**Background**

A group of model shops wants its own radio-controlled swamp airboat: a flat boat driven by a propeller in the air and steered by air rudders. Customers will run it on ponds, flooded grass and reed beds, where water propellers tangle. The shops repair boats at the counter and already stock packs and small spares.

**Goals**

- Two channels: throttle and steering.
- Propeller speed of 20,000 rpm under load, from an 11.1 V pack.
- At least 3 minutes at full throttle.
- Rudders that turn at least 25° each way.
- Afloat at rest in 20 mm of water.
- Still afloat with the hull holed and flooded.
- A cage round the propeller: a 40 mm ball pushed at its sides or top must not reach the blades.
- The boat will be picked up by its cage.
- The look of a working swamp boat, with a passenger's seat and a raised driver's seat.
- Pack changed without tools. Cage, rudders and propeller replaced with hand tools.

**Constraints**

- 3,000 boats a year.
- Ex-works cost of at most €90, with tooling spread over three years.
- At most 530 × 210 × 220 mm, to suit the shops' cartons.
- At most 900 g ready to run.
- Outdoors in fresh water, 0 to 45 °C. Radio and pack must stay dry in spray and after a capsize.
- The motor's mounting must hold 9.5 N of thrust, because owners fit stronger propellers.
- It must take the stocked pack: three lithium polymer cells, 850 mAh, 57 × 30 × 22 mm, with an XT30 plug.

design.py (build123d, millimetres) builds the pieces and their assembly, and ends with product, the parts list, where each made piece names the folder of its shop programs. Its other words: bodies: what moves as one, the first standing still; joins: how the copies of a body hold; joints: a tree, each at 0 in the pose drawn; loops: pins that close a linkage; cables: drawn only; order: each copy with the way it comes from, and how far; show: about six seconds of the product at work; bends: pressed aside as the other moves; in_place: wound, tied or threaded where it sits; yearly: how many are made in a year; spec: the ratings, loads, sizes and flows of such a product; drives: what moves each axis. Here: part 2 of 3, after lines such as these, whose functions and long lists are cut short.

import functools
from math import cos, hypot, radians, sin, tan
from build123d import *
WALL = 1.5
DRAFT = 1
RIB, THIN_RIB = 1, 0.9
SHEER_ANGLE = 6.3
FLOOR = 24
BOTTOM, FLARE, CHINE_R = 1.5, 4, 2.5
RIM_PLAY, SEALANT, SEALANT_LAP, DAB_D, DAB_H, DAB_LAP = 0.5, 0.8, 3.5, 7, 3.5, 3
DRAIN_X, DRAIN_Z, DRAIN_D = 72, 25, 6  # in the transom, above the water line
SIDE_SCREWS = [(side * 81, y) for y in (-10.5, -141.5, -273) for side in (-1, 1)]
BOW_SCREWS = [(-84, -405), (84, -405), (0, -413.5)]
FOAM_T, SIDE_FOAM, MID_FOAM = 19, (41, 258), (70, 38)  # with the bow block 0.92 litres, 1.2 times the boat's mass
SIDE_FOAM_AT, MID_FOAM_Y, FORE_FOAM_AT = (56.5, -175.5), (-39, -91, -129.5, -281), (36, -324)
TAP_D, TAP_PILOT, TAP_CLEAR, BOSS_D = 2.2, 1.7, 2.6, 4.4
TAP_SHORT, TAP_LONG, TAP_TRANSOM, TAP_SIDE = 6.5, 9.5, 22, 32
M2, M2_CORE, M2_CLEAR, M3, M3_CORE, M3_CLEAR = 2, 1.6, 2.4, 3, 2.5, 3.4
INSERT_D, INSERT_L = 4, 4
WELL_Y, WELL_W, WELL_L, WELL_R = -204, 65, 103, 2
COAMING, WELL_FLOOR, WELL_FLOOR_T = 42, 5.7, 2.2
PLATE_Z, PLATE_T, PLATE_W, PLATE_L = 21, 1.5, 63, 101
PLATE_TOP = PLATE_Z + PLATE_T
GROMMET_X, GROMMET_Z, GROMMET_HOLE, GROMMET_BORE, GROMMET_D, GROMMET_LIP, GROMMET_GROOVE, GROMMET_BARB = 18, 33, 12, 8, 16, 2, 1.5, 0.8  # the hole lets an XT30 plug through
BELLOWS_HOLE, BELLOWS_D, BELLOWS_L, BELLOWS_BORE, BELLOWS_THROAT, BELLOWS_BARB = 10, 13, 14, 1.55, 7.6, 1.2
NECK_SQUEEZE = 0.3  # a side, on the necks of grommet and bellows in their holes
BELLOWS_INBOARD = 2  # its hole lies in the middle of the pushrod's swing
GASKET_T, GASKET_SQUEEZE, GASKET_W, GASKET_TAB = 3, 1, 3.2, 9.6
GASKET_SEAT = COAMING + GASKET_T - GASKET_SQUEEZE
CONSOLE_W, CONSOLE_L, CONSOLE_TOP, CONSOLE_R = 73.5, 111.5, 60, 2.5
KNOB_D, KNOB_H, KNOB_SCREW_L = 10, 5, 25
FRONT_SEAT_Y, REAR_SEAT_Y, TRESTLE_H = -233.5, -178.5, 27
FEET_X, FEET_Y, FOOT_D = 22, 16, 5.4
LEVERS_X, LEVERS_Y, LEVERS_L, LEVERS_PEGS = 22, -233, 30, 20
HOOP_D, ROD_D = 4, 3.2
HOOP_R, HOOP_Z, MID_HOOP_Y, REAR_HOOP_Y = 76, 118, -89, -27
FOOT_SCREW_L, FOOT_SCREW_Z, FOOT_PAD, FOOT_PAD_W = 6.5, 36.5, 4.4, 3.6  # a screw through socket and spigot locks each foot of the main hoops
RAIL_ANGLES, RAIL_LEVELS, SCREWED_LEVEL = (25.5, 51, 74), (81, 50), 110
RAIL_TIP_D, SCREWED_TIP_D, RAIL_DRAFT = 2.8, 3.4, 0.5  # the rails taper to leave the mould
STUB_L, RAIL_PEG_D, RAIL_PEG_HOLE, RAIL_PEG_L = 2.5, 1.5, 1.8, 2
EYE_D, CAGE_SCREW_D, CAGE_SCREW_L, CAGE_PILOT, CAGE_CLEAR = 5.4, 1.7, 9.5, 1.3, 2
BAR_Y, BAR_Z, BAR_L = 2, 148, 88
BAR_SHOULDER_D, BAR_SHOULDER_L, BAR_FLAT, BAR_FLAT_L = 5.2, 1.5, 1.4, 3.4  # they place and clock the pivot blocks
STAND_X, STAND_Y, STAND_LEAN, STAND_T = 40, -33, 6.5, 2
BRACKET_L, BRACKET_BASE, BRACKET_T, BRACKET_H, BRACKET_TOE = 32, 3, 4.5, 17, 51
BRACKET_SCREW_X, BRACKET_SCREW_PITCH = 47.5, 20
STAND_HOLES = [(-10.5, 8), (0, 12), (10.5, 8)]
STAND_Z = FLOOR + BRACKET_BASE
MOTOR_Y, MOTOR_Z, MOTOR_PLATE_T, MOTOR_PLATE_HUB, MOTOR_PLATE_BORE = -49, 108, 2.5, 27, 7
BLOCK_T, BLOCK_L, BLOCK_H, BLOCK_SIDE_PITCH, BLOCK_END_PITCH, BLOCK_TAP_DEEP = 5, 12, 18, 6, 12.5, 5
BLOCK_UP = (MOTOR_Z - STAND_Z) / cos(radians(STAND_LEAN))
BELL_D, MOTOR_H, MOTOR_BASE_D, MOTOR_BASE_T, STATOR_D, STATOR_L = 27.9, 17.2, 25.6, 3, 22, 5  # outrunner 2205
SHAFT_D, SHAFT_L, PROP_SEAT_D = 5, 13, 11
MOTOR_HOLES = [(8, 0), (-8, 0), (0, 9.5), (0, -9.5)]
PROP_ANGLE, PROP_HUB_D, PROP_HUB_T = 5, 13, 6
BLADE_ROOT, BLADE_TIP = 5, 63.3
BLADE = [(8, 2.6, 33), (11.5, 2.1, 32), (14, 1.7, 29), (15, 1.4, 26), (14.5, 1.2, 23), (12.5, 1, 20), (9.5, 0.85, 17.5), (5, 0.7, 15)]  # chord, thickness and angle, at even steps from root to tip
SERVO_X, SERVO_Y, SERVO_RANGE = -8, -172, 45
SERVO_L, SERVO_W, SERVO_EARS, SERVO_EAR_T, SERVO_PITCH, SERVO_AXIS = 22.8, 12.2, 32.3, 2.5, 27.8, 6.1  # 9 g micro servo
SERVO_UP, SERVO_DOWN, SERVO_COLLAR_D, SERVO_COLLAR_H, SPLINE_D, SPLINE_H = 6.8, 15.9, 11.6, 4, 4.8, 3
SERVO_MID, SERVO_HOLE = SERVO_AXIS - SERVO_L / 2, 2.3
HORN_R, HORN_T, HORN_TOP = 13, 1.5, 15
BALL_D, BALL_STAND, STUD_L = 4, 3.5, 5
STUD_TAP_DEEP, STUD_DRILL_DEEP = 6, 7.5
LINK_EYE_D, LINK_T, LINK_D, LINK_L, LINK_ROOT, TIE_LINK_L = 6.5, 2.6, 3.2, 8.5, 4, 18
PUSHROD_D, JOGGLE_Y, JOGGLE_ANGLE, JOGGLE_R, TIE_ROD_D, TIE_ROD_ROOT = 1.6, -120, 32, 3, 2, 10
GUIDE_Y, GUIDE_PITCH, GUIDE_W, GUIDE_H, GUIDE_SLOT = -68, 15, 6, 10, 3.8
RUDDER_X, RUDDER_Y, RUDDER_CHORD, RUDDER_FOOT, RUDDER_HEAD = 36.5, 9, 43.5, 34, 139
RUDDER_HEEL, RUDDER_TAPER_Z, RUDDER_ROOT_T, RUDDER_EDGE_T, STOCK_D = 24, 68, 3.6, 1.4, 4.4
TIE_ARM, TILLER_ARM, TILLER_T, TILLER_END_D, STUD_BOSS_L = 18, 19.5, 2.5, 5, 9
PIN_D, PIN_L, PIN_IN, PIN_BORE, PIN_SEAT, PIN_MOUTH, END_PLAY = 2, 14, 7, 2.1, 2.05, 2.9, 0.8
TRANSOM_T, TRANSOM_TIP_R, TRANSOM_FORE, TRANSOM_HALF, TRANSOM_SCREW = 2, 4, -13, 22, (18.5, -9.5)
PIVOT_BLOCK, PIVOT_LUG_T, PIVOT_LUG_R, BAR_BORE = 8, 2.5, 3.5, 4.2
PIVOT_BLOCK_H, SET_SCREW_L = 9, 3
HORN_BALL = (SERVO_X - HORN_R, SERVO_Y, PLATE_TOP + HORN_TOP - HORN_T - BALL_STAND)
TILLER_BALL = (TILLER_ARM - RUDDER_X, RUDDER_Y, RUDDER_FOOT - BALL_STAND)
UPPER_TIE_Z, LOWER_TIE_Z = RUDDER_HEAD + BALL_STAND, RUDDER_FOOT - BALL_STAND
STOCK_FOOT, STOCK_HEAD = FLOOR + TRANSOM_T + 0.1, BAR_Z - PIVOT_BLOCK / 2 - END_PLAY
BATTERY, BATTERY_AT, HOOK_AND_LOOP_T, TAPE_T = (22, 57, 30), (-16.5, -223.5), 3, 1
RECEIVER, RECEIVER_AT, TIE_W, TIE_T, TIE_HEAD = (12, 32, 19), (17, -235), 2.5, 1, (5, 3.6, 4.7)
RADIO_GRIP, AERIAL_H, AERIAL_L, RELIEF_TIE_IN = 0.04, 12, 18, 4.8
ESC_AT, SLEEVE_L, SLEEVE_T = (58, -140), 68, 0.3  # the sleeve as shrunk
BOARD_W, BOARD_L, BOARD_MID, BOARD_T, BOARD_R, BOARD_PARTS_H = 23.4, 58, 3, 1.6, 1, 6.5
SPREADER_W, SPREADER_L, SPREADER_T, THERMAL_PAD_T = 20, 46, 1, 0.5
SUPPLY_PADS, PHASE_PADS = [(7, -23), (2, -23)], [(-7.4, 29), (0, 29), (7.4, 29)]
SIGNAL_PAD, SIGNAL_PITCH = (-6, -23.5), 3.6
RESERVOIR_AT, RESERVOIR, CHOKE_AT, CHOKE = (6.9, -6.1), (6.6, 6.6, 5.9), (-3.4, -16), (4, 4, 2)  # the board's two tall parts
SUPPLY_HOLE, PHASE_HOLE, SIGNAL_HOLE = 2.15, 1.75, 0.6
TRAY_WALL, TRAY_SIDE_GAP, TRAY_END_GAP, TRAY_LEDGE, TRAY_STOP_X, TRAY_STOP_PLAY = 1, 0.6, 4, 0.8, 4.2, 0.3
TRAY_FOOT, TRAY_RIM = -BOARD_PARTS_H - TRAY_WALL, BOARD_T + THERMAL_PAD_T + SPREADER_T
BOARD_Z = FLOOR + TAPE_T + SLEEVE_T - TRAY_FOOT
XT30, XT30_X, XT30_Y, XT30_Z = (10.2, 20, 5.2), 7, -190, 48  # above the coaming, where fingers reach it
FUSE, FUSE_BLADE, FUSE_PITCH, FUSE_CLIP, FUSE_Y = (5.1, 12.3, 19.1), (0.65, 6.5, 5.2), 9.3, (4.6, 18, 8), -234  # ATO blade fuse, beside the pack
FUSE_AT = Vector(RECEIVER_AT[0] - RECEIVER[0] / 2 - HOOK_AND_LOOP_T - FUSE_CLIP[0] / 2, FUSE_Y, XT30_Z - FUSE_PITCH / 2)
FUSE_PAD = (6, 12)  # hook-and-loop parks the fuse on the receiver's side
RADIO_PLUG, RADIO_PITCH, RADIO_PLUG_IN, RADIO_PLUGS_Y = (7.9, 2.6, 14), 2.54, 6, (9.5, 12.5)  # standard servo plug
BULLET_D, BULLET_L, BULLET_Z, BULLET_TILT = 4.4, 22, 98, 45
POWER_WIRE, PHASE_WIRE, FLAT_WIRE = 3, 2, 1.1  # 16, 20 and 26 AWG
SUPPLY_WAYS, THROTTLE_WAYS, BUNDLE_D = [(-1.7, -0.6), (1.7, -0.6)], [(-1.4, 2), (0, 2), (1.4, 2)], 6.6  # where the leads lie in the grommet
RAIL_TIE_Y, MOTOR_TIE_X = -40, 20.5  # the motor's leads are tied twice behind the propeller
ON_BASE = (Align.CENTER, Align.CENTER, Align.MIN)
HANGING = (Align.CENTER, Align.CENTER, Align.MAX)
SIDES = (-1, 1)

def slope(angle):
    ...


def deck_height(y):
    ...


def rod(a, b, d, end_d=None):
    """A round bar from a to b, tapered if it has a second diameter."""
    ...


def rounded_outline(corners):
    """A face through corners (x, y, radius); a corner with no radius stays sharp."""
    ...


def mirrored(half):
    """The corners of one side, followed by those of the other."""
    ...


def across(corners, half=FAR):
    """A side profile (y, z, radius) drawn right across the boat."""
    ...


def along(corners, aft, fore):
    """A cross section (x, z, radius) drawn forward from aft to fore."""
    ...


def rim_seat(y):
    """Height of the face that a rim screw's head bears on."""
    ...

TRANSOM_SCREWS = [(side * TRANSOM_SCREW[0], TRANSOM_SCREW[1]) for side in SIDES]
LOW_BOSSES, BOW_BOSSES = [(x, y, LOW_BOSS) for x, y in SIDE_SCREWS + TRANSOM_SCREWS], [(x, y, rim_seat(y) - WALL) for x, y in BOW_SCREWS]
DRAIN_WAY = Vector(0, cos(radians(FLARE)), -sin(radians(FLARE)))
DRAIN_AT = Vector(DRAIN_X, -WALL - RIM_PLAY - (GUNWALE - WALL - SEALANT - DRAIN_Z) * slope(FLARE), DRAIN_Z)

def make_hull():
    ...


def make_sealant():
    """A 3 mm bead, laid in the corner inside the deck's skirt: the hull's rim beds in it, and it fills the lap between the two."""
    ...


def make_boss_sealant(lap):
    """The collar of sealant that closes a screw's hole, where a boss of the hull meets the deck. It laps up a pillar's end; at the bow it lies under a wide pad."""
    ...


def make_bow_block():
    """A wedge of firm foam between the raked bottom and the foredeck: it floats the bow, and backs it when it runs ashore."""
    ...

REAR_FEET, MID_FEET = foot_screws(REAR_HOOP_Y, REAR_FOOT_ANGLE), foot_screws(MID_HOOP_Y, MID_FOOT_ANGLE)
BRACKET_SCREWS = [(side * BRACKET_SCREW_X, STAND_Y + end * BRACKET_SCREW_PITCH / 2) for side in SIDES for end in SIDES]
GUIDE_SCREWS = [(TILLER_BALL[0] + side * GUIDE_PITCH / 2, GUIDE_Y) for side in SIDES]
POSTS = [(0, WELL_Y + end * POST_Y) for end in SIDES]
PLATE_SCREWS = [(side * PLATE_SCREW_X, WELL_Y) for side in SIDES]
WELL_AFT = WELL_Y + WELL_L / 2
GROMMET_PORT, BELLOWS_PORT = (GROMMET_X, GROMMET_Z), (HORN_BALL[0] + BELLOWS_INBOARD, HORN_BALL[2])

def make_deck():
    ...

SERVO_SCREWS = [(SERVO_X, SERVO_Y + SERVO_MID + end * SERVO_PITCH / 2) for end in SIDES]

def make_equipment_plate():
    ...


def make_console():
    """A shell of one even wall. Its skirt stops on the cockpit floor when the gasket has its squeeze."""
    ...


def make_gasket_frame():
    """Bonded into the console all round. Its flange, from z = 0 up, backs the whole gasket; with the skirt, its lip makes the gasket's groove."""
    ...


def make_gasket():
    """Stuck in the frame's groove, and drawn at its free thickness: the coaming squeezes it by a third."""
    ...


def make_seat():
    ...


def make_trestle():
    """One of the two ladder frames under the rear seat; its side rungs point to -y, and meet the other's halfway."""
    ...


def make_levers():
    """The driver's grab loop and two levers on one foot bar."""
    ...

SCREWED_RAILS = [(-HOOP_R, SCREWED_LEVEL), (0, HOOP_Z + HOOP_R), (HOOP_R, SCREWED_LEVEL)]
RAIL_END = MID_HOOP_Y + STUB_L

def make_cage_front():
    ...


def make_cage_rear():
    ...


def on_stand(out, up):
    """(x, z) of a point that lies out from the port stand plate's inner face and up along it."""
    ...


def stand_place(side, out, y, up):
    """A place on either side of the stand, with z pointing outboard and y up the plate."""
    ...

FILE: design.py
def bracket_section():
    """The bracket from ahead: its toe, its leaning upright and its heel."""
    heel_x, heel_z = on_stand(-BRACKET_T, 0)
    return [(heel_x + (heel_z - FLOOR) * slope(STAND_LEAN), FLOOR), (BRACKET_TOE, FLOOR), (BRACKET_TOE - BRACKET_BASE * slope(3 * DRAFT), STAND_Z, 1),
            on_stand(0, 0), on_stand(0, BRACKET_H), on_stand(-BRACKET_T, BRACKET_H)]


def bracket_moulding():
    half, top = BRACKET_L / 2, STAND_Z + BRACKET_H + 1
    with BuildPart(mode=Mode.PRIVATE) as bracket:
        add(along(bracket_section(), half, -half))
        add(across(mirrored([(half, FLOOR), (half - 0.8, top - 5), (half - 6, top)])), mode=Mode.INTERSECT)
        with Locations(*[(BRACKET_SCREW_X, end * BRACKET_SCREW_PITCH / 2, STAND_Z) for end in SIDES]):
            Hole(TAP_CLEAR / 2)
    return bracket.part


def make_bracket():
    with BuildPart() as bracket:
        add(bracket_moulding())
        with Locations(*[stand_place(1, 0, y, up) for y, up in STAND_HOLES]):
            Hole(TAP_PILOT / 2, BRACKET_T)
    return bracket.part


def stand_outline():
    """A stand plate's edge, counter-clockwise: x runs aft from the middle of its foot, y up the plate."""
    top, fore, aft = BLOCK_UP + BLOCK_H / 2, MOTOR_Y - BLOCK_L - STAND_Y, MOTOR_Y + MOTOR_PLATE_T + 1.5 - STAND_Y
    return [(BRACKET_L / 2, 0.3, 1.5), (BRACKET_L / 2 - 3, 30, 70), (aft, top - 21, 20), (aft, top, 1.5), (fore, top, 1.5), (fore, top - 19, 60),
            (-BRACKET_L / 2 - 2, 30, 150), (-BRACKET_L / 2, 0.3, 1.5)]


BLOCK_HOLES = [(MOTOR_Y - BLOCK_L / 2 - STAND_Y, BLOCK_UP + end * BLOCK_SIDE_PITCH / 2) for end in SIDES]


def make_stand_plate():
    with BuildPart() as plate:
        extrude(rounded_outline(stand_outline()), STAND_T)
        with Locations(*STAND_HOLES):
            Hole(TAP_CLEAR / 2)
        with Locations(*BLOCK_HOLES):
            Hole(M2_CLEAR / 2)
    return plate.part


def make_mount_block():
    """Its face z = 0 lies on the stand plate; its end at +x takes the motor plate."""
    with BuildPart() as block:
        Box(BLOCK_L, BLOCK_H, BLOCK_T, align=HANGING)
        with GridLocations(1, BLOCK_SIDE_PITCH, 1, 2):
            Hole(M2 / 2)
        with Locations(Plane((BLOCK_L / 2, 0, -BLOCK_T / 2), x_dir=(0, 1, 0), z_dir=(1, 0, 0))):
            with GridLocations(BLOCK_END_PITCH, 1, 2, 1):
                Hole(M2 / 2, BLOCK_TAP_DEEP)
                Hole(M2_CORE / 2, BLOCK_TAP_DEEP + 1.5)
    return block.part


def on_motor_plate(out, up):
    x, z = on_stand(out, BLOCK_UP + up)
    return x, z - MOTOR_Z


MOTOR_PLATE_HOLES = [(side * x, y) for side in SIDES for x, y in (on_motor_plate(-BLOCK_T / 2, end * BLOCK_END_PITCH / 2) for end in SIDES)]


def motor_plate_outline():
    """A cross beam between the stand plates, swelling behind the motor; counter-clockwise."""
    (low_x, low), (high_x, high) = on_motor_plate(0, -BLOCK_H / 2 - 0.5), on_motor_plate(0, BLOCK_H / 2 + 0.5)
    waist, crown = MOTOR_PLATE_HUB / 2, MOTOR_PLATE_HUB / 2 + 2.5
    return [(0, -crown, waist), (waist, low, 5), (low_x - 0.1, low, 1.5), (high_x - 0.1, high, 1.5), (waist, high, 5), (0, crown, waist),
            (-waist, high, 5), (0.1 - high_x, high, 1.5), (0.1 - low_x, low, 1.5), (-waist, low, 5)]


def make_motor_plate():
    with BuildPart() as plate:
        extrude(rounded_outline(motor_plate_outline()), MOTOR_PLATE_T)
        Hole(MOTOR_PLATE_BORE / 2)
        with Locations(*MOTOR_HOLES):
            Hole(M3_CLEAR / 2)
        with Locations(*MOTOR_PLATE_HOLES):
            Hole(M2_CLEAR / 2)
    return plate.part


def transom_outline():
    """The chevron that carries the lower rudder pins; counter-clockwise."""
    x, y, r = RUDDER_X + TRANSOM_TIP_R, RUDDER_Y + TRANSOM_TIP_R, TRANSOM_TIP_R - 0.5
    return mirrored([(TRANSOM_HALF, TRANSOM_FORE, 4), (x, RUDDER_Y - 3, r), (x, y, r), (RUDDER_X - 3, y, r), (TRANSOM_HALF - 5, 1, 8)])


def make_transom_plate():
    with BuildPart() as plate:
        extrude(rounded_outline(transom_outline()), TRANSOM_T)
        with Locations(*TRANSOM_SCREWS):
            Hole(TAP_CLEAR / 2)
        with Locations(*[(side * RUDDER_X, RUDDER_Y) for side in SIDES]):
            Hole(PIN_BORE / 2)
    return plate.part


def make_pivot_block():
    """Sits on the cage's cross bar, whose axis is x; its lug carries a rudder's upper pin."""
    low, reach = -PIVOT_BLOCK / 2, RUDDER_Y - BAR_Y
    with BuildPart() as block:
        with Locations((0, 0, low)):
            Box(PIVOT_BLOCK, PIVOT_BLOCK, PIVOT_BLOCK_H, align=ON_BASE)
        with BuildSketch(Plane.XY.offset(low)):
            with Locations((0, (reach + PIVOT_BLOCK / 2) / 2)):
                Rectangle(PIVOT_BLOCK, reach + PIVOT_BLOCK / 2)
            fillet(vertices().group_by(Axis.Y)[-1], PIVOT_LUG_R)
        extrude(amount=PIVOT_LUG_T)
        with Locations(Plane.YZ):
            Hole(BAR_BORE / 2)
        with Locations((0, 0, low + PIVOT_BLOCK_H)):
            Hole(M3 / 2, PIVOT_BLOCK_H + low)
        with Locations((0, reach, low + PIVOT_LUG_T)):
            CounterSinkHole(PIN_BORE / 2, PIN_MOUTH / 2, counter_sink_angle=90)
    return block.part


PIN_SEATS = [(Vector(0, 0, STOCK_FOOT), Vector(0, 0, 1)), (Vector(0, 0, STOCK_HEAD), Vector(0, 0, -1))]
STUD_SEATS = [(Vector(0, TIE_ARM, RUDDER_FOOT), Vector(0, 0, 1)), (Vector(0, TIE_ARM, RUDDER_HEAD), Vector(0, 0, -1))]


def rudder_moulding(tiller):
    """A rudder about its own axis, trailing toward +y, at its height in the boat."""
    with BuildPart(mode=Mode.PRIVATE) as blade:
        with BuildSketch(Plane.XY.offset(RUDDER_FOOT)):
            Polygon((RUDDER_ROOT_T / 2, 0), (RUDDER_EDGE_T / 2, RUDDER_CHORD), (-RUDDER_EDGE_T / 2, RUDDER_CHORD), (-RUDDER_ROOT_T / 2, 0), align=None)
        extrude(amount=RUDDER_HEAD - RUDDER_FOOT)
        add(across([(0, RUDDER_FOOT), (RUDDER_HEEL, RUDDER_FOOT, 3), (RUDDER_CHORD, RUDDER_TAPER_Z, 25), (RUDDER_CHORD, RUDDER_HEAD, 2), (0, RUDDER_HEAD)]), mode=Mode.INTERSECT)
        add(rod((0, 0, STOCK_FOOT), (0, 0, STOCK_HEAD), STOCK_D))
        for at, way in STUD_SEATS:
            add(rod(at, at + way * STUD_BOSS_L, STOCK_D))
        if tiller:
            rise, reach, half = TILLER_ARM * slope(DRAFT / 2), TILLER_ARM + TILLER_END_D / 2, TILLER_END_D / 2
            with BuildPart(mode=Mode.PRIVATE) as arm:
                add(along([(0, RUDDER_FOOT - rise), (2 * TILLER_ARM, RUDDER_FOOT + rise), (2 * TILLER_ARM, RUDDER_FOOT + TILLER_T - rise), (0, RUDDER_FOOT + TILLER_T + rise)], 10, -10))
                extrude(rounded_outline([(0, -half - 0.3), (reach, -half, half - 0.3), (reach, half, half - 0.3), (0, TILLER_END_D + 2)]), RUDDER_HEAD, mode=Mode.INTERSECT)
            add(arm.part)
    return blade.part


def rudder(tiller):
    with BuildPart() as blade:
        add(rudder_moulding(tiller))
        for at, way in PIN_SEATS:
            add(rod(at, at + way * PIN_IN, PIN_SEAT), mode=Mode.SUBTRACT)
            add(rod(at, at + way * (PIN_MOUTH - PIN_SEAT) / 2, PIN_MOUTH, PIN_SEAT), mode=Mode.SUBTRACT)
        for at, way in STUD_SEATS:
            add(rod(at, at + way * STUD_TAP_DEEP, M2), mode=Mode.SUBTRACT)
            add(rod(at, at + way * STUD_DRILL_DEEP, M2_CORE), mode=Mode.SUBTRACT)
        if tiller:
            with Locations((TILLER_ARM, 0, RUDDER_FOOT)):
                Hole(PIN_BORE / 2)
    return blade.part


def make_port_rudder():
    return rudder(tiller=False)


def make_starboard_rudder():
    return rudder(tiller=True)


def make_rod_guide():
    """A saddle over the pushrod, which runs along y."""
    with BuildPart() as guide:
        with BuildSketch():
            SlotCenterToCenter(GUIDE_PITCH, GUIDE_W)
        extrude(amount=WALL, taper=DRAFT)
        with BuildSketch():
            RectangleRounded(GUIDE_SLOT + 2 * WALL + 1.6, GUIDE_W + 1, 1)
        extrude(amount=GUIDE_H, taper=3 * DRAFT)
        fillet(guide.edges().group_by(Axis.Z)[-1], 0.5)
        add(guide_tunnel(), mode=Mode.SUBTRACT)
        with GridLocations(GUIDE_PITCH, 1, 2, 1):
            Hole(TAP_CLEAR / 2)
    return guide.part


def guide_tunnel():
    return along(mirrored([(GUIDE_SLOT / 2 + 0.4, -1), (GUIDE_SLOT / 2, GUIDE_H - WALL, 1)]), 5 * GUIDE_W, -5 * GUIDE_W)


def pushrod_path():
    """Fore end, the two corners of the joggle, and aft end."""
    fore, aft = Vector(HORN_BALL) + (0, LINK_ROOT, 0), Vector(TILLER_BALL) - (0, LINK_ROOT, 0)
    run = hypot(aft.X - fore.X, aft.Z - fore.Z) / slope(JOGGLE_ANGLE)
    return [fore, Vector(fore.X, JOGGLE_Y, fore.Z), Vector(aft.X, JOGGLE_Y + run, aft.Z), aft]


def make_pushrod():
    with BuildPart() as wire:
        with BuildLine() as path:
            FilletPolyline(*pushrod_path(), radius=JOGGLE_R)
        with BuildSketch(Plane(pushrod_path()[0], z_dir=(0, 1, 0))):
            Circle(PUSHROD_D / 2)
        sweep(path=path.line)
    return wire.part


TIE_ROD_L = 2 * (RUDDER_X - TIE_ROD_ROOT)


def make_tie_rod():
    with BuildPart() as wire:
        Cylinder(TIE_ROD_D / 2, TIE_ROD_L, rotation=(0, 90, 0))
    return wire.part


def make_board():
    with BuildPart() as board:
        with BuildSketch():
            with Locations((0, BOARD_MID)):
                RectangleRounded(BOARD_W, BOARD_L, BOARD_R)
        extrude(amount=BOARD_T)
        for pads, d in ((SUPPLY_PADS, SUPPLY_HOLE), (PHASE_PADS, PHASE_HOLE)):
            with Locations(*pads):
                Hole(d / 2)
        with Locations(SIGNAL_PAD), GridLocations(SIGNAL_PITCH, 1, 3, 1):
            Hole(SIGNAL_HOLE / 2)
    return board.part


def make_spreader():
    with BuildPart() as spreader:
        with BuildSketch():
            RectangleRounded(SPREADER_W, SPREADER_L, 2)
        extrude(amount=SPREADER_T)
    return spreader.part


def tray_size(z, grow):
    """Width and length of the potting tray's room at that height, grown by grow all round."""
    more = 2 * (grow + z * slope(DRAFT))
    return BOARD_W + 2 * TRAY_SIDE_GAP + more, BOARD_L + 2 * TRAY_END_GAP + more


def tray_body(grow):
    """The room in the potting tray, up to its rim, grown by grow; z = 0 is the board's lower face."""
    with BuildPart(mode=Mode.PRIVATE) as body:
        with BuildSketch(Plane.XY.offset(TRAY_RIM)):
            RectangleRounded(*tray_size(TRAY_RIM, grow), BOARD_R + grow)
        extrude(amount=TRAY_RIM + BOARD_PARTS_H + grow, dir=(0, 0, -1), taper=DRAFT)
        fillet(body.edges().group_by(Axis.Z)[0], (TRAY_WALL + grow) / 2)
    return body.part


def tray_ribs():
    """Four ledges under the board's bare corners, and a stop at each of its ends."""
    (wide, long), floor = tray_size(0, TRAY_WALL), -BOARD_PARTS_H - TRAY_WALL / 2
    with BuildPart(mode=Mode.PRIVATE) as ribs:
        with BuildSketch():
            with GridLocations(wide, BOARD_L - 4 * BOARD_R, 2, 2):
                Rectangle(wide - BOARD_W + 2 * TRAY_LEDGE, THIN_RIB)
        extrude(amount=-floor, dir=(0, 0, -1), taper=-DRAFT / 2)
        with BuildSketch(Plane.XY.offset(BOARD_T / 2)):
            with Locations((TRAY_STOP_X, 0)), GridLocations(1, long, 1, 2):
                Rectangle(THIN_RIB, long - BOARD_L - 2 * TRAY_STOP_PLAY)
        extrude(amount=BOARD_T / 2 - floor, dir=(0, 0, -1), taper=-DRAFT / 2)
        add(tray_body(TRAY_WALL / 2), mode=Mode.INTERSECT)
    return ribs.part


def lead_ways(end):
    """The leads from their pads out through that end of the tray: supply and throttle forward, the three phases aft."""
    signal_pads = [(SIGNAL_PAD[0] + k * SIGNAL_PITCH, SIGNAL_PAD[1]) for k in (-1, 0, 1)]
    leads = [(PHASE_PADS, PHASE_WIRE)] if end > 0 else [(SUPPLY_PADS, POWER_WIRE), (signal_pads, FLAT_WIRE)]
    return [rod((-x, y - BOARD_MID, -d / 2 - 0.1), (-x, end * SLEEVE_L, -d / 2 - 0.1), d) for pads, d in leads for x, y in pads]


def make_tray():
    """The cup that the controller is potted in. Each lead's soft sheath fills its own hole, and keeps the resin in."""
    with BuildPart() as tray:
        add(tray_body(TRAY_WALL))
        add(tray_body(0), mode=Mode.SUBTRACT)
        add(tray_ribs())
        for end in SIDES:
            add(lead_ways(end), mode=Mode.SUBTRACT)
    return tray.part


# Bought parts

def make_motor_base():
    with BuildPart() as base:
        with BuildSketch():
            Circle(MOTOR_BASE_D / 2)
            with PolarLocations(MOTOR_BASE_D / 2, 4, 45):
                Circle(4.4, mode=Mode.SUBTRACT)
        extrude(amount=MOTOR_BASE_T)
        Cylinder(4.4, MOTOR_H - 3, align=ON_BASE)  # the tube that carries the stator and both bearings
        with Locations(*MOTOR_HOLES):
            Hole(M3 / 2)
        Hole(2.3)
    return base.part


def make_motor_stator():
    with BuildPart() as stator:
        with Locations((0, 0, (MOTOR_BASE_T + MOTOR_H - 2.6) / 2)):
            Cylinder(STATOR_D / 2, STATOR_L)
            Cylinder(STATOR_D / 2 - 1, MOTOR_H - MOTOR_BASE_T - 3.4)  # the coils' ends
            Cylinder(4.4, MOTOR_H, mode=Mode.SUBTRACT)
            with PolarLocations(9.2, 12):
                Box(6.6, 0.9, MOTOR_H, mode=Mode.SUBTRACT)
    return stator.part


def make_motor_bell():
    with BuildPart() as bell:
        with BuildSketch(Plane.XY.offset(MOTOR_BASE_T + 0.5)):
            Circle(BELL_D / 2)
            Circle(STATOR_D / 2 + 0.25, mode=Mode.SUBTRACT)
        extrude(amount=MOTOR_H - MOTOR_BASE_T - 1.5)
        with BuildSketch(Plane.XY.offset(MOTOR_H - 2.5)):
            Circle(BELL_D / 2)
            with PolarLocations(8.5, 6, 30):
                RectangleRounded(4.9, 4.8, 0.9, mode=Mode.SUBTRACT)
        extrude(amount=1.5)
        chamfer(bell.edges().group_by(Axis.Z)[-1].sort_by(SortBy.LENGTH)[-1], 0.6)
        add(rod((0, 0, MOTOR_H - 2.5), (0, 0, MOTOR_H), PROP_SEAT_D))
        with Locations((0, 0, MOTOR_H)), PolarLocations(PROP_SEAT_D / 2 - 1, 16):  # the seat's knurl drives the propeller
            Box(2.4, 0.7, 0.3, align=HANGING, mode=Mode.SUBTRACT)
        add(rod((0, 0, 0.5), (0, 0, MOTOR_H), 4.4))
        add(rod((0, 0, MOTOR_H), (0, 0, MOTOR_H + SHAFT_L), SHAFT_D))
        chamfer(bell.edges().group_by(Axis.Z)[-1], 0.5)
    return bell.part


def make_propeller():
    """Three blades; it pulls toward +z when it turns clockwise, seen from there."""
    with BuildPart(mode=Mode.PRIVATE) as blade:
        for n, (chord, thick, angle) in enumerate(BLADE):
            radius = BLADE_ROOT + (BLADE_TIP - BLADE_ROOT) * n / (len(BLADE) - 1)
            with BuildSketch(Plane((radius, 0, PROP_HUB_T / 2 + 0.3), x_dir=(0, 1, 0), z_dir=(1, 0, 0))):
                Ellipse(chord / 2, thick / 2, rotation=-angle)
        loft()
    with BuildPart() as propeller:
        Cylinder(PROP_HUB_D / 2, PROP_HUB_T, align=ON_BASE)
        with PolarLocations(0, 3):
            add(blade.part)
        Hole(SHAFT_D / 2 + 0.03)
    return propeller.part


def make_servo_case():
    with BuildPart() as case:
        with BuildSketch(Plane.XY.offset(-SERVO_DOWN)):
            with Locations((0, SERVO_MID)):
                RectangleRounded(SERVO_W, SERVO_L, 0.6)
        extrude(amount=SERVO_DOWN + SERVO_UP)
        with BuildSketch():
            with Locations((0, SERVO_MID)):
                RectangleRounded(SERVO_W, SERVO_EARS, 1)
                with GridLocations(1, SERVO_PITCH, 1, 2):
                    Circle(M2 / 2 + 0.03, mode=Mode.SUBTRACT)
        extrude(amount=SERVO_EAR_T)
        with BuildSketch(Plane.XY.offset(SERVO_UP)):  # covers over the output gear and its pinion
            Circle(SERVO_COLLAR_D / 2)
            with Locations((0, -6.6)):
                Circle(2.8)
        extrude(amount=SERVO_COLLAR_H)
        with Locations((0, 0, SERVO_UP + SERVO_COLLAR_H)):
            Hole(SPLINE_D / 2 + 0.1, 2)
    return case.part


def make_servo_output():
    top = SERVO_UP + SERVO_COLLAR_H + SPLINE_H
    with BuildPart() as output:
        add(rod((0, 0, top - SPLINE_H - 2), (0, 0, top), SPLINE_D))
        with Locations((0, 0, top - SPLINE_H / 2 + 0.2)):
            with PolarLocations(SPLINE_D / 2, 21):
                Box(0.5, 0.3, SPLINE_H - 0.4, mode=Mode.SUBTRACT)
        with Locations((0, 0, top)):
            Hole(M2 / 2, SPLINE_H + 1.5)
    return output.part


def make_servo_horn():
    low, seat = SERVO_UP + SERVO_COLLAR_H + 0.5, SERVO_UP + SERVO_COLLAR_H + SPLINE_H
    with BuildPart() as horn:
        add(rod((0, 0, low), (0, 0, HORN_TOP), SPLINE_D + 2.4))
        extrude(Plane.XY.offset(HORN_TOP - HORN_T) * rounded_outline([(0, -3.2), (0, 3.2), (-HORN_R - 2.4, 2.3, 2), (-HORN_R - 2.4, -2.3, 2)]), HORN_T)
        add(rod((0, 0, low), (0, 0, seat), SPLINE_D + 0.06), mode=Mode.SUBTRACT)
        with Locations((0, 0), (-HORN_R, 0)):
            Cylinder(M2 / 2 + 0.05, 3 * HORN_TOP, mode=Mode.SUBTRACT)
        with Locations((-HORN_R + 4, 0), (-HORN_R + 7, 0)):
            Cylinder(0.5, 3 * HORN_TOP, mode=Mode.SUBTRACT)
    return horn.part


def make_ball_stud():
    """The ball's centre is the origin; its hexagon collar seats at -z, and a key socket opens at +z."""
    with BuildPart() as stud:
        Sphere(BALL_D / 2)
        add(rod((0, 0, 0), (0, 0, -BALL_STAND), 2.2))
        with BuildSketch(Plane.XY.offset(-BALL_STAND)):
            RegularPolygon(1.75, 6, major_radius=False)
        extrude(amount=0.9)
        add(rod((0, 0, -BALL_STAND), (0, 0, -BALL_STAND - STUD_L), M2))
        with BuildSketch(Plane.XY.offset(0.3)):
            RegularPolygon(0.75, 6, major_radius=False)
        extrude(amount=BALL_D, mode=Mode.SUBTRACT)
    return stud.part


def make_ball_link(length, root, thread):
    """A nylon eye round the ball, with its tapped shank toward +x."""
    with BuildPart() as link:
        Cylinder(LINK_EYE_D / 2, LINK_T)
        add(rod((1, 0, 0), (length, 0, 0), LINK_D + thread - PUSHROD_D))
        Sphere(BALL_D / 2 + 0.03, mode=Mode.SUBTRACT)
        Cylinder(BALL_D / 2 - 0.35, 2 * LINK_T, mode=Mode.SUBTRACT)
        add(rod((root - 0.6, 0, 0), (length, 0, 0), thread), mode=Mode.SUBTRACT)
    return link.part


def panel_neck(hole, barb):
    """The part of a rubber fitting that is pushed through the well's wall, from z = 0 down: a neck that the hole squeezes, and a tapered nose that catches behind it."""
    with BuildPart(mode=Mode.PRIVATE) as neck:
        Cylinder(hole / 2 + NECK_SQUEEZE, GROMMET_GROOVE, align=HANGING)
        add(rod((0, 0, -GROMMET_GROOVE), (0, 0, -GROMMET_GROOVE - GROMMET_LIP), hole + 2 * barb, hole - GROMMET_BARB))
    return neck.part


def make_bellows():
    """Its groove snaps into the well's wall, under z = 0; its folds lean over to the pushrod, which slides in the greased lip at its tip."""
    flange, throat, tip, lip = GROMMET_GROOVE, BELLOWS_THROAT / 2, BELLOWS_BORE / 2, BELLOWS_L - 2.5
    outside = [(5.2, flange), (4.3, 3), (5.1, 5), (3.6, 7), (4.4, 9), (1.6, lip)]
    inside = [(throat, flange), (3.6, 3), (4.4, 5), (2.9, 7), (3.6, 8.9), (tip, lip)]

    def folds(rings):
        return Solid.make_loft([Wire.make_circle(r, Plane((-BELLOWS_INBOARD * (z - flange) / (lip - flange), 0, z))) for r, z in rings], ruled=True)

    with BuildPart() as bellows:
        Cylinder(BELLOWS_D / 2, flange, align=ON_BASE)
        add(panel_neck(BELLOWS_HOLE, BELLOWS_BARB))
        Hole(throat)
        add(folds(outside))
        add(folds(inside), mode=Mode.SUBTRACT)
        with BuildSketch(Plane((-BELLOWS_INBOARD, 0, lip))):
            Circle(outside[-1][0])
            Circle(tip, mode=Mode.SUBTRACT)
        extrude(amount=BELLOWS_L - lip)
    return bellows.part


def make_grommet():
    """It is pushed in from outside, and is pressed out again with the controller's leads sealed in it."""
    with BuildPart() as grommet:
        Cylinder(GROMMET_D / 2, GROMMET_LIP, align=ON_BASE)
        fillet(grommet.edges().group_by(Axis.Z)[-1], 0.4 * GROMMET_LIP)
        add(panel_neck(GROMMET_HOLE, GROMMET_BARB))
        Hole(GROMMET_BORE / 2)
    return grommet.part


def make_lead_seal():
    """Sealant that fills the grommet round its five leads, along y."""
    with BuildPart() as seal:
        with BuildSketch(Plane.XZ.offset(-GROMMET_LIP)):
            Circle(GROMMET_BORE / 2)
            for ways, d in ((SUPPLY_WAYS, POWER_WIRE), (THROTTLE_WAYS, FLAT_WIRE)):
                with Locations(*ways):
                    Circle(d / 2, mode=Mode.SUBTRACT)
        extrude(amount=2 * GROMMET_LIP + GROMMET_GROOVE)
    return seal.part


def make_bung():
    """Its head lies on z = 0; the stem is squeezed in its hole, and a bead catches behind the wall."""
    stem = DRAIN_D / 2 + 0.3
    with BuildPart() as bung:
        with BuildSketch(Plane.XZ):
            Polygon((0, -5), (stem - 1, -5), (stem + 0.2, -WALL - 1), (stem, -WALL), (stem, 0), (stem + 1.2, 0), (stem + 1.2, 1.2), (0, 1.2), align=None)
        revolve(axis=Axis.Z)
        with BuildSketch(Plane.XZ):  # the pull tab
            with Locations((0, 2.8)):
                RectangleRounded(5, 5, 1.5)
        extrude(amount=0.8, both=True)
    return bung.part


def make_battery():
    with BuildPart() as pack:
        Box(*BATTERY, align=ON_BASE)
        fillet(pack.edges(), 2.5)
    return pack.part


def make_receiver():
    with BuildPart() as case:
        Box(*RECEIVER, align=ON_BASE)
        fillet(case.edges().filter_by(Axis.Z), 1)
        with Locations(*[(0, y, RECEIVER[2]) for y in RADIO_PLUGS_Y]):
            Box(RADIO_PLUG[0], RADIO_PLUG[1] - RADIO_GRIP, RADIO_PLUG_IN, align=HANGING, mode=Mode.SUBTRACT)
        with BuildLine() as aerial:  # a quarter wave of wire, bent under the console's top
            root, top = 3 - RECEIVER[1] / 2, RECEIVER[2] + AERIAL_H
            FilletPolyline((3, root, RECEIVER[2] - 1), (3, root, top), (11, root + AERIAL_L, top), radius=5)
        with BuildSketch(Plane(aerial.line @ 0)):
            Circle(FLAT_WIRE / 2)
        sweep(path=aerial.line)
    return case.part


def make_radio_plug():
    with BuildPart() as plug:
        Box(*RADIO_PLUG, align=ON_BASE)
        chamfer(plug.edges().filter_by(Axis.Z).group_by(Axis.Y)[0], 0.5)  # its key
    return plug.part


def make_pad(wide, long, thick):
    with BuildPart() as pad:
        Box(wide, long, thick, align=ON_BASE)
    return pad.part


def make_cable_tie(bundle, head):
    """A tie drawn closed round a bundle of that outline, about z; its head stands on the bundle at that place."""
    with BuildPart() as tie:
        with BuildSketch():
            add(rounded_outline(bundle))
            offset(amount=TIE_T)
            add(rounded_outline(bundle), mode=Mode.SUBTRACT)
        extrude(amount=TIE_W / 2, both=True)
        with Locations(head):
            Box(*TIE_HEAD, align=(Align.CENTER, Align.MIN, Align.CENTER))
    return tie.part


def make_relief_tie():
    """The same tie, drawn tight round the leads behind the grommet, about y, with its head below."""
    r, (head_l, head_h, head_w) = BUNDLE_D / 2, TIE_HEAD
    with BuildPart() as tie:
        with Locations((-r - TIE_T / 2, 0, -r - head_h / 2)):
            Box(head_l, head_w, head_h)
            fillet(tie.edges().filter_by(Axis.Z), head_l / 5)
            fillet(tie.faces().sort_by(Axis.Z)[0].edges(), TIE_T / 3)
            Box(TIE_T * 2, TIE_W + 0.6, head_h, mode=Mode.SUBTRACT)  # the slot for the tail
            Box(TIE_T, head_w, head_h)  # the tail, cut flush
        with BuildSketch(Plane.XZ):
            Circle(r + TIE_T)
            Rectangle(r + TIE_T, r + TIE_T, align=Align.MAX)
            Circle(r, mode=Mode.SUBTRACT)
            Rectangle(r, r, align=Align.MAX, mode=Mode.SUBTRACT)
        extrude(amount=TIE_W / 2, both=True)
    return tie.part


def make_sleeve():
    """Heat-shrink, drawn tight round the tray once its potting has set."""
    (wide, _), (foot, _) = tray_size(TRAY_RIM, TRAY_WALL), tray_size(TRAY_FOOT, TRAY_WALL)
    section = rounded_outline(mirrored([(foot / 2, TRAY_FOOT, TRAY_WALL), (wide / 2, TRAY_RIM)]))
    with BuildPart() as sleeve:
        with BuildSketch(Plane.XZ):
            add(section)
            offset(amount=SLEEVE_T)
            add(section, mode=Mode.SUBTRACT)
        extrude(amount=SLEEVE_L / 2, both=True)
    return sleeve.part

def make_potting():
    """Poured into the level tray, at the gap beyond the board's end, up to the rim: it closes round the board, its joints and the leads, and ends flush with the spreader."""
    with BuildPart() as potting:
        add(tray_body(0))
        add(tray_ribs(), mode=Mode.SUBTRACT)
        with BuildSketch():
            RectangleRounded(BOARD_W, BOARD_L, BOARD_R)
        extrude(amount=BOARD_T, mode=Mode.SUBTRACT)
        with BuildSketch():
            Rectangle(SPREADER_W, SPREADER_L)
        extrude(amount=TRAY_RIM, mode=Mode.SUBTRACT)
        for (x, y), size in ((RESERVOIR_AT, RESERVOIR), (CHOKE_AT, CHOKE)):  # the low parts, transistors and all, lie bedded in it undrawn
            with Locations((-x, y - BOARD_MID)):
                Box(*size, align=HANGING, mode=Mode.SUBTRACT)
        for end in SIDES:
            add(lead_ways(end), mode=Mode.SUBTRACT)
    return potting.part


def make_fuse():
    """A standard blade fuse (ATO, ISO 8820-3); its two blades point along +y, one above the other."""
    with BuildPart() as fuse:
        Box(*FUSE, align=(Align.CENTER, Align.MAX, Align.CENTER))
        fillet(fuse.edges().filter_by(Axis.Y), 0.8)
        with Locations(*[(0, 0, level * FUSE_PITCH / 2) for level in SIDES]):
            Box(*FUSE_BLADE, align=(Align.CENTER, Align.MIN, Align.CENTER))
    return fuse.part


def make_fuse_clip():
    """A crimped receptacle in its insulating housing, from its mouth at y = 0 to its lead; its sprung contact grips one blade."""
    with BuildPart() as clip:
        Box(*FUSE_CLIP, align=(Align.CENTER, Align.MIN, Align.CENTER))
        fillet(clip.edges().filter_by(Axis.Y), 1.2)
        Box(FUSE_BLADE[0] - RADIO_GRIP, FUSE_BLADE[1] + 1, FUSE_BLADE[2], align=(Align.CENTER, Align.MIN, Align.CENTER), mode=Mode.SUBTRACT)
    return clip.part


def make_battery_plug():
    """An XT30 pair, mated, along y; its chamfered side is the key."""
    with BuildPart() as plug:
        Box(*XT30)
        chamfer(plug.edges().filter_by(Axis.Y).group_by(Axis.X)[-1], 1.5)
    return plug.part


def make_bullet():
    """A mated pair of bullet connectors in their heat-shrink."""
    with BuildPart() as bullet:
        Cylinder(BULLET_D / 2, BULLET_L)
        chamfer(bullet.edges().filter_by(GeomType.CIRCLE), 1)
        with Locations((0, 0, BULLET_L / 6)):  # the seam where pin and socket meet
            Torus(BULLET_D / 2, 0.3, mode=Mode.SUBTRACT)
    return bullet.part


def make_screw(d, length, head_d, head_h, drive, pointed=False):
    """A pan, button or cap screw, with a cross recess or a key socket."""
    with BuildPart() as screw:
        Cylinder(head_d / 2, head_h, align=ON_BASE)
        fillet(screw.edges().group_by(Axis.Z)[-1], head_h * {"cross": 0.45, "button": 0.8, "cap": 0.1}[drive])
        tip = 0.8 * d if pointed else 0.12 * d
        Cylinder(d / 2, length - tip, align=HANGING)
        add(rod((0, 0, tip - length), (0, 0, -length), d, (0.2 if pointed else 0.76) * d))
        with BuildSketch(Plane.XY.offset(head_h)):
            if drive == "cross":
                Rectangle(d, 0.25 * d)
                Rectangle(0.25 * d, d)
            else:
                RegularPolygon(0.35 * d, 6, major_radius=False)
        extrude(amount=-0.55 * head_h, mode=Mode.SUBTRACT)
    return screw.part


def make_set_screw():
    with BuildPart() as screw:
        Cylinder(M3 / 2, SET_SCREW_L, align=HANGING)
        chamfer(screw.edges().group_by(Axis.Z)[0], 0.35)
        with BuildSketch():
            RegularPolygon(0.75, 6, major_radius=False)
        extrude(amount=-1.2, mode=Mode.SUBTRACT)
    return screw.part


def make_thumb_screw():
    with BuildPart() as screw:
        Cylinder(KNOB_D / 2, KNOB_H, align=ON_BASE)
        chamfer(screw.edges().filter_by(GeomType.CIRCLE), 0.6)
        with PolarLocations(KNOB_D / 2 + 0.1, 16):
            Cylinder(0.5, KNOB_H, align=ON_BASE, mode=Mode.SUBTRACT)
        Cylinder(M3 / 2, KNOB_SCREW_L, align=HANGING)
    return screw.part


def make_nut(d, across_flats, high, ring):
    """A lock nut; ring is the height of the collar that holds its nylon insert."""
    with BuildPart() as nut:
        with BuildSketch():
            RegularPolygon(across_flats / 2, 6, major_radius=False)
        extrude(amount=high)
        add(rod((0, 0, high), (0, 0, high + ring), 0.94 * across_flats, 0.8 * across_flats))
        Hole(d / 2)
    return nut.part


def make_insert():
    with BuildPart() as insert:
        Cylinder(INSERT_D / 2, INSERT_L, align=HANGING)
        Hole(M3 / 2)
    return insert.part


def make_pin():
    with BuildPart() as pin:
        Cylinder(PIN_D / 2, PIN_L, align=ON_BASE)
        chamfer(pin.edges().filter_by(GeomType.CIRCLE), 0.2)
    return pin.part


def coaming_face(z):
    """Where the well's aft wall ends, outside, at that height."""
    return WELL_AFT + WALL + (COAMING - z) * slope(DRAFT)


def facing(at, way, x_dir=(1, 0, 0)):
    return Plane(at, x_dir=x_dir, z_dir=way).location


UP, DOWN, FORE, AFT = (0, 0, 1), (0, 0, -1), (0, -1, 0), (0, 1, 0)
TIE_BALLS = [(side * RUDDER_X, RUDDER_Y + TIE_ARM, z) for z in (UPPER_TIE_Z, LOWER_TIE_Z) for side in SIDES]
BULLET_WAY = Vector(0, -sin(radians(BULLET_TILT)), cos(radians(BULLET_TILT)))
BULLET_STEP = BULLET_D / cos(radians(BULLET_TILT))
BULLET_X = (HOOP_D + BULLET_D) / 2
BULLET_APEX = BULLET_X + BULLET_D * cos(radians(30))
BULLETS = [Vector(HOOP_R + x, MID_HOOP_Y + k * BULLET_STEP / 2, BULLET_Z) for k, x in ((-1, BULLET_X), (0, BULLET_APEX), (1, BULLET_X))]
BULLET_BUNDLE = [(x, end * y) for end in SIDES for x, y in [(-HOOP_D / 2, 1), (BULLET_X - 1.2, BULLET_STEP + 1.2), (BULLET_X + 1.2, BULLET_STEP + 1.2), (BULLET_APEX + BULLET_D / 2, BULLET_STEP / 2)][::-end]]
RECEIVER_TOP = PLATE_TOP + RECEIVER[2]
RECEIVER_BUNDLE = mirrored([(RECEIVER[0] / 2, PLATE_Z), (RECEIVER[0] / 2, RECEIVER_TOP)])
BOARD_PLACE = facing((ESC_AT[0], ESC_AT[1] - BOARD_MID, BOARD_Z + BOARD_T), DOWN, (-1, 0, 0))  # parts downward: vias lead the transistors' heat up to the spreader
UNDER_FOREDECK = Location((0, FORE_FOAM_AT[1], deck_height(FORE_FOAM_AT[1]) - WALL), (-SHEER_ANGLE, 0, 0))
PHASE_WAYS = [(-PHASE_WIRE / 2, 0), (0, PHASE_WIRE * cos(radians(30))), (PHASE_WIRE / 2, 0)]  # three leads in a tie, the third on the other two
RAIL_TIE_AT, RAIL_TIE_R = Vector(HOOP_R, RAIL_TIE_Y, RAIL_LEVELS[0]), RAIL_TIP_D / 2 + (RAIL_TIE_Y + TIE_W / 2 - RAIL_END) * slope(RAIL_DRAFT)
MOTOR_TIE_AT, MOTOR_TIE_R = Vector(MOTOR_TIE_X, MOTOR_Y + MOTOR_PLATE_T / 2, MOTOR_Z), on_motor_plate(0, BLOCK_H / 2 + 0.5)[1]


def lead_tie(half, high, corner):
    """A tie round a bar of that half width and half height, and round the three motor leads that lie on top of it."""
    top = high + PHASE_WIRE + PHASE_WAYS[1][1]
    bundle = mirrored([(half, -high, corner), (PHASE_WIRE, high + 0.7 * PHASE_WIRE, 0.9), (0.3 * PHASE_WIRE, top, 0.5)])
    return make_cable_tie(bundle, Location((0, -high), 180))


if __name__ == "__main__":
    short_screw, long_screw, transom_screw, side_screw = (make_screw(TAP_D, length, 4.2, 1.8, "cross", pointed=True) for length in (TAP_SHORT, TAP_LONG, TAP_TRANSOM, TAP_SIDE))
    cage_screw = make_screw(CAGE_SCREW_D, CAGE_SCREW_L, 3.2, 1.4, "cross", pointed=True)
    foot_screw = make_screw(CAGE_SCREW_D, FOOT_SCREW_L, 3.2, 1.4, "cross", pointed=True)
    cap_screw, motor_screw, horn_screw = make_screw(M2, 6, 3.8, 2, "cap"), make_screw(M3, 5, 5.7, 1.65, "button"), make_screw(M2, 5, 4, 1.6, "cross")
    servo_screw = make_screw(M2, 8, 4, 1.6, "cross")
    seat, trestle, bracket, stand_plate, block, pivot_block = make_seat(), make_trestle(), make_bracket(), make_stand_plate(), make_mount_block(), make_pivot_block()
    tie_rod, stud, pin, nut, insert, thumb_screw = make_tie_rod(), make_ball_stud(), make_pin(), make_nut(M2, 4, 1.6, 0.6), make_insert(), make_thumb_screw()
    tie_link, push_link = make_ball_link(TIE_LINK_L, TIE_ROD_ROOT, TIE_ROD_D), make_ball_link(LINK_L, LINK_ROOT, PUSHROD_D)
    set_screw, bullet, radio_plug, fuse_clip = make_set_screw(), make_bullet(), make_radio_plug(), make_fuse_clip()
    boss_sealant, bow_sealant = make_boss_sealant(DAB_LAP), make_boss_sealant(0)
    side_foam, mid_foam, grommet_y = make_pad(*SIDE_FOAM, FOAM_T), make_pad(*MID_FOAM, FOAM_T), coaming_face(GROMMET_Z) - 0.15
    motor, servo = facing((0, MOTOR_Y, MOTOR_Z), FORE), Location((SERVO_X, SERVO_Y, PLATE_TOP))
    block_y = MOTOR_Y - BLOCK_L / 2
    assembly = Compound(children=[
        Location() * make_hull(),  # Hull-1
        facing(DRAIN_AT, DRAIN_WAY) * make_bung(),  # Drain bung-1
        *[Location((side * SIDE_FOAM_AT[0], SIDE_FOAM_AT[1], BOTTOM + WALL)) * side_foam for side in SIDES],  # Flotation foam, side
        *[Location((0, y, BOTTOM + WALL)) * mid_foam for y in MID_FOAM_Y],  # Flotation foam, middle
        *[UNDER_FOREDECK * Location((side * FORE_FOAM_AT[0], 0, -FOAM_T)) * mid_foam for side in SIDES],  # Flotation foam, middle
        Location() * make_bow_block(),  # Bow block-1
        *[Location(at) * boss_sealant for at in LOW_BOSSES],  # Boss sealant
        *[Location(at) * bow_sealant for at in BOW_BOSSES],  # Boss sealant, bow
        Location() * make_sealant(),  # Rim sealant-1
        Location() * make_deck(),  # Deck-1
        *[Location((x, y, rim_seat(y))) * side_screw for x, y in SIDE_SCREWS],  # Side screw
        *[Location((x, y, rim_seat(y))) * long_screw for x, y in BOW_SCREWS],  # Long screw
        *[Location((x, y, STAND_Z)) * long_screw for x, y in BRACKET_SCREWS],  # Long screw
        *[Location((x, y, FLOOR + TRANSOM_T)) * transom_screw for x, y in TRANSOM_SCREWS],  # Transom screw
        *[Location((x, y, COAMING)) * insert for x, y in POSTS],  # Insert
        facing((GROMMET_X, grommet_y, GROMMET_Z), AFT) * make_grommet(),  # Grommet-1
        Location((GROMMET_X, grommet_y, GROMMET_Z)) * make_lead_seal(),  # Lead sealant-1
        facing((BELLOWS_PORT[0], coaming_face(BELLOWS_PORT[1]) - 0.15, BELLOWS_PORT[1]), AFT) * make_bellows(),  # Bellows-1
        Location((0, WELL_Y, PLATE_Z)) * make_equipment_plate(),  # Equipment plate-1
        *[Location((x, y, PLATE_TOP)) * short_screw for x, y in PLATE_SCREWS],  # Short screw
        *[Location((x, y, FLOOR + WALL)) * short_screw for x, y in GUIDE_SCREWS],  # Short screw
        *[stand_place(side, STAND_T, STAND_Y + y, up) * short_screw for side in SIDES for y, up in STAND_HOLES],  # Short screw
        servo * make_servo_case(),  # Servo case-1
        servo * make_servo_output(),  # Servo output-1
        servo * make_servo_horn(),  # Servo horn-1
        servo * Location((0, 0, HORN_TOP)) * horn_screw,  # Horn screw, thread lock-1
        Location((*BATTERY_AT, PLATE_TOP)) * make_pad(BATTERY[0] - 4, BATTERY[1] - 7, HOOK_AND_LOOP_T),  # Battery pad-1
        Location((*BATTERY_AT, PLATE_TOP + HOOK_AND_LOOP_T)) * make_battery(),  # Battery-1
        Location((XT30_X, XT30_Y, XT30_Z)) * make_battery_plug(),  # Battery plug-1
        Location(FUSE_AT) * make_fuse(),  # Battery fuse-1
        *[Location(FUSE_AT + (0, 0, level * FUSE_PITCH / 2)) * fuse_clip for level in SIDES],  # Fuse receptacle
        facing(FUSE_AT + (FUSE_CLIP[0] / 2, FUSE_CLIP[1] / 2 - 1, -FUSE_PITCH / 2), (1, 0, 0), UP) * make_pad(*FUSE_PAD, HOOK_AND_LOOP_T),  # Fuse pad-1
        Location((*RECEIVER_AT, PLATE_TOP)) * make_receiver(),  # Receiver-1
        *[Location((RECEIVER_AT[0], RECEIVER_AT[1] + y, RECEIVER_TOP - RADIO_PLUG_IN)) * radio_plug for y in RADIO_PLUGS_Y],  # Radio plug
        facing((*RECEIVER_AT, 0), FORE) * make_cable_tie(RECEIVER_BUNDLE, Location((0, RECEIVER_TOP))),  # Receiver tie-1
        Location((*ESC_AT, FLOOR)) * make_pad(BOARD_W - 5, SLEEVE_L - 18, TAPE_T),  # Controller tape-1
        Location((*ESC_AT, BOARD_Z)) * make_sleeve(),  # Controller sleeve-1
        Location((*ESC_AT, BOARD_Z)) * make_tray(),  # Potting tray-1
        Location((*ESC_AT, BOARD_Z)) * make_potting(),  # Controller potting-1
        BOARD_PLACE * make_board(),  # Speed controller board-1
        Location((*ESC_AT, BOARD_Z + BOARD_T)) * make_pad(SPREADER_W, SPREADER_L, THERMAL_PAD_T),  # Thermal pad-1
        Location((*ESC_AT, BOARD_Z + BOARD_T + THERMAL_PAD_T)) * make_spreader(),  # Heat spreader-1
        *[facing(at, BULLET_WAY) * bullet for at in BULLETS],  # Bullet connector
        Location((HOOP_R, MID_HOOP_Y, BULLET_Z)) * make_cable_tie(BULLET_BUNDLE, Location((-HOOP_D / 2, 0), 90)),  # Lead tie-1
        facing(RAIL_TIE_AT, FORE) * lead_tie(RAIL_TIE_R, RAIL_TIE_R, 0.9 * RAIL_TIE_R),  # Rail tie-1
        facing(MOTOR_TIE_AT, (1, 0, 0), AFT) * lead_tie(MOTOR_PLATE_T / 2, MOTOR_TIE_R, 0),  # Motor tie-1
        Location((GROMMET_X, WELL_AFT - RELIEF_TIE_IN, GROMMET_Z)) * make_relief_tie(),  # Relief tie-1
        Location((0, WELL_Y, FLOOR)) * make_console(),  # Console-1
        Location((0, WELL_Y, GASKET_SEAT)) * make_gasket_frame(),  # Gasket frame-1
        Location((0, WELL_Y, GASKET_SEAT - GASKET_T)) * make_gasket(),  # Console gasket-1
        *[Location((x, y, CONSOLE_TOP)) * thumb_screw for x, y in POSTS],  # Thumb screw
        Location((0, FRONT_SEAT_Y, CONSOLE_TOP)) * seat,  # Seat-1
        Location((0, REAR_SEAT_Y, CONSOLE_TOP + TRESTLE_H)) * seat,  # Seat-2
        *[Location((0, REAR_SEAT_Y + end * FEET_Y / 2, CONSOLE_TOP), (0, 0, 90 - end * 90)) * trestle for end in SIDES],  # Seat trestle
        Location((LEVERS_X, LEVERS_Y, CONSOLE_TOP)) * make_levers(),  # Dummy controls-1
        Location() * make_cage_front(),  # Cage front-1
        Location() * make_cage_rear(),  # Cage rear-1
        *[facing(at + way * FOOT_PAD, way, way.cross(Vector(UP))) * foot_screw for at, way in REAR_FEET + MID_FEET],  # Foot screw
        *[facing((x, MID_HOOP_Y - STUB_L, z), FORE) * cage_screw for x, z in SCREWED_RAILS],  # Cage screw
        *[Location((0, STAND_Y, 0), (0, 0, 90 - side * 90)) * bracket for side in SIDES],  # Stand bracket
        stand_place(-1, STAND_T, STAND_Y, 0) * Rotation(0, 180, 0) * stand_plate,  # Stand plate-1
        stand_place(1, 0, STAND_Y, 0) * stand_plate,  # Stand plate-2
        *[stand_place(side, 0, block_y, BLOCK_UP) * Rotation(0, 0, 90 - side * 90) * block for side in SIDES],  # Mount block
        *[stand_place(side, STAND_T, STAND_Y + y, up) * cap_screw for side in SIDES for y, up in BLOCK_HOLES],  # Mount screw, thread lock
        motor * Location((0, 0, -MOTOR_PLATE_T)) * make_motor_plate(),  # Motor plate-1
        *[motor * facing((x, y, -MOTOR_PLATE_T), DOWN) * cap_screw for x, y in MOTOR_PLATE_HOLES],  # Mount screw, thread lock
        *[Location((x, y, PLATE_TOP + SERVO_EAR_T)) * servo_screw for x, y in SERVO_SCREWS],  # Servo screw
        *[motor * facing((x, y, -MOTOR_PLATE_T), DOWN) * motor_screw for x, y in MOTOR_HOLES],  # Motor screw, thread lock
        motor * make_motor_base(),  # Motor base-1
        motor * make_motor_stator(),  # Motor stator-1
        motor * make_motor_bell(),  # Motor bell-1
        motor * Location((0, 0, MOTOR_H), (0, 0, PROP_ANGLE)) * make_propeller(),  # Propeller-1
        motor * Location((0, 0, MOTOR_H + PROP_HUB_T)) * make_nut(SHAFT_D, 8, 4.7, 1.5),  # Propeller nut-1
        Location((0, 0, FLOOR)) * make_transom_plate(),  # Transom plate-1
        *[Location((side * RUDDER_X, BAR_Y, BAR_Z)) * pivot_block for side in SIDES],  # Pivot block
        *[Location((side * RUDDER_X, BAR_Y, BAR_Z + BAR_FLAT + SET_SCREW_L)) * set_screw for side in SIDES],  # Set screw, thread lock
        Location((-RUDDER_X, RUDDER_Y, 0)) * make_starboard_rudder(),  # Starboard rudder-1
        Location((RUDDER_X, RUDDER_Y, 0)) * make_port_rudder(),  # Port rudder-1
        *[Location((side * RUDDER_X, RUDDER_Y, z)) * pin for z in (STOCK_FOOT + PIN_IN - PIN_L, STOCK_HEAD - PIN_IN) for side in SIDES],  # Rudder pin
        *[Location((0, RUDDER_Y + TIE_ARM, z)) * tie_rod for z in (UPPER_TIE_Z, LOWER_TIE_Z)],  # Tie rod
        *[facing(at, UP if at[2] > RUDDER_HEAD else DOWN) * stud for at in TIE_BALLS],  # Tie ball
        *[facing(at, UP, (-at[0], 0, 0)) * tie_link for at in TIE_BALLS],  # Tie link
        Location() * make_pushrod(),  # Pushrod-1
        *[facing(at, DOWN) * stud for at in (HORN_BALL, TILLER_BALL)],  # Pushrod ball
        *[facing(at, UP, way) * push_link for at, way in ((HORN_BALL, AFT), (TILLER_BALL, FORE))],  # Pushrod link
        *[Location(at) * Location((0, 0, BALL_STAND + arm)) * nut for at, arm in ((HORN_BALL, HORN_T), (TILLER_BALL, TILLER_T))],  # Lock nut
        *[facing((x, y, PLATE_Z), DOWN) * nut for x, y in SERVO_SCREWS],  # Lock nut
        Location((TILLER_BALL[0], GUIDE_Y, FLOOR)) * make_rod_guide(),  # Rod guide-1
    ])


def copies(name, *numbers):
    return [f"{name}-{n}" for n in numbers]


def made(folder, material, finish, **more):
    return {"folder": folder, "material": material, "finish": finish, **more}


def bought(name, material, finish, grams, **more):
    return {"bought": name, "material": material, "finish": finish, "grams": grams, **more}


def thread(male, d, pitch, start, end):
    return {"male": male, "d": d, "pitch": pitch, "from": list(start), "to": list(end)}


def put(names, way=UP, travel=40):
    return {"put": [names] if isinstance(names, str) else names, "from": list(way), "travel": travel}


def fit(names, *moves):
    return {"put": names, "path": [list(move) for move in moves]}


def lead(d, colour, *stations):
    """A wire on the hull, through stations (place, direction)."""
    return {"d": d, "finish": f"{colour} rubber", "through": [["hull", list(at), list(Vector(way).normalized())] for at, way in stations]}


def at_pad(pad, d):
    """Where a wire lies on a pad of the controller."""
    return (BOARD_PLACE * Location((*pad, BOARD_T + d / 2 + 0.1))).position


def battery_lead(colour, side):
    """From the pack's aft end, in a loop over the servo to the plug."""
    x, root = XT30_X + side * XT30[0] / 4, (BATTERY_AT[0] - side * XT30[0] / 4, BATTERY_AT[1] + BATTERY[1] / 2, XT30_Z)
    bend, aft = (x - root[0]) / 2, XT30_Y + XT30[1] / 2
    return lead(POWER_WIRE, colour, (root, AFT), ((root[0], aft, XT30_Z), AFT), ((root[0] + bend, aft + bend, XT30_Z), PORT), ((x, aft, XT30_Z), FORE))


def well_to_controller(way, pad, d, beside, lane):
    """Stations through the relief tie and the grommet, up round the console's aft corner, forward along its port side, and in a loop down to a pad."""
    x, z, aft, mouth, end = GROMMET_X + way[0], GROMMET_Z + way[1], WELL_AFT + 5, ESC_AT[1] - SLEEVE_L / 2 - 1, at_pad(pad, d)
    rise, fall = Vector(beside - x, 0, lane - z), Vector(end.X - beside, 0, end.Z - lane)
    return [((x, WELL_AFT - 7, z), AFT), ((x, aft, z), AFT), (Vector(x, aft + rise.length / 2, z) + rise / 2, rise), ((beside, aft, lane), FORE),
            ((beside, mouth, lane), FORE), (Vector(beside, mouth - fall.length / 2, lane) + fall / 2, fall), ((end.X, mouth, end.Z), AFT), (end, AFT)]


def supply_run(k):
    """Stations of a supply lead from the grommet on."""
    return well_to_controller(SUPPLY_WAYS[k], SUPPLY_PADS[k], POWER_WIRE, CONSOLE_W / 2 + 7 - SIDES[k] * 2, 47.5 - SIDES[k] * 1.5)
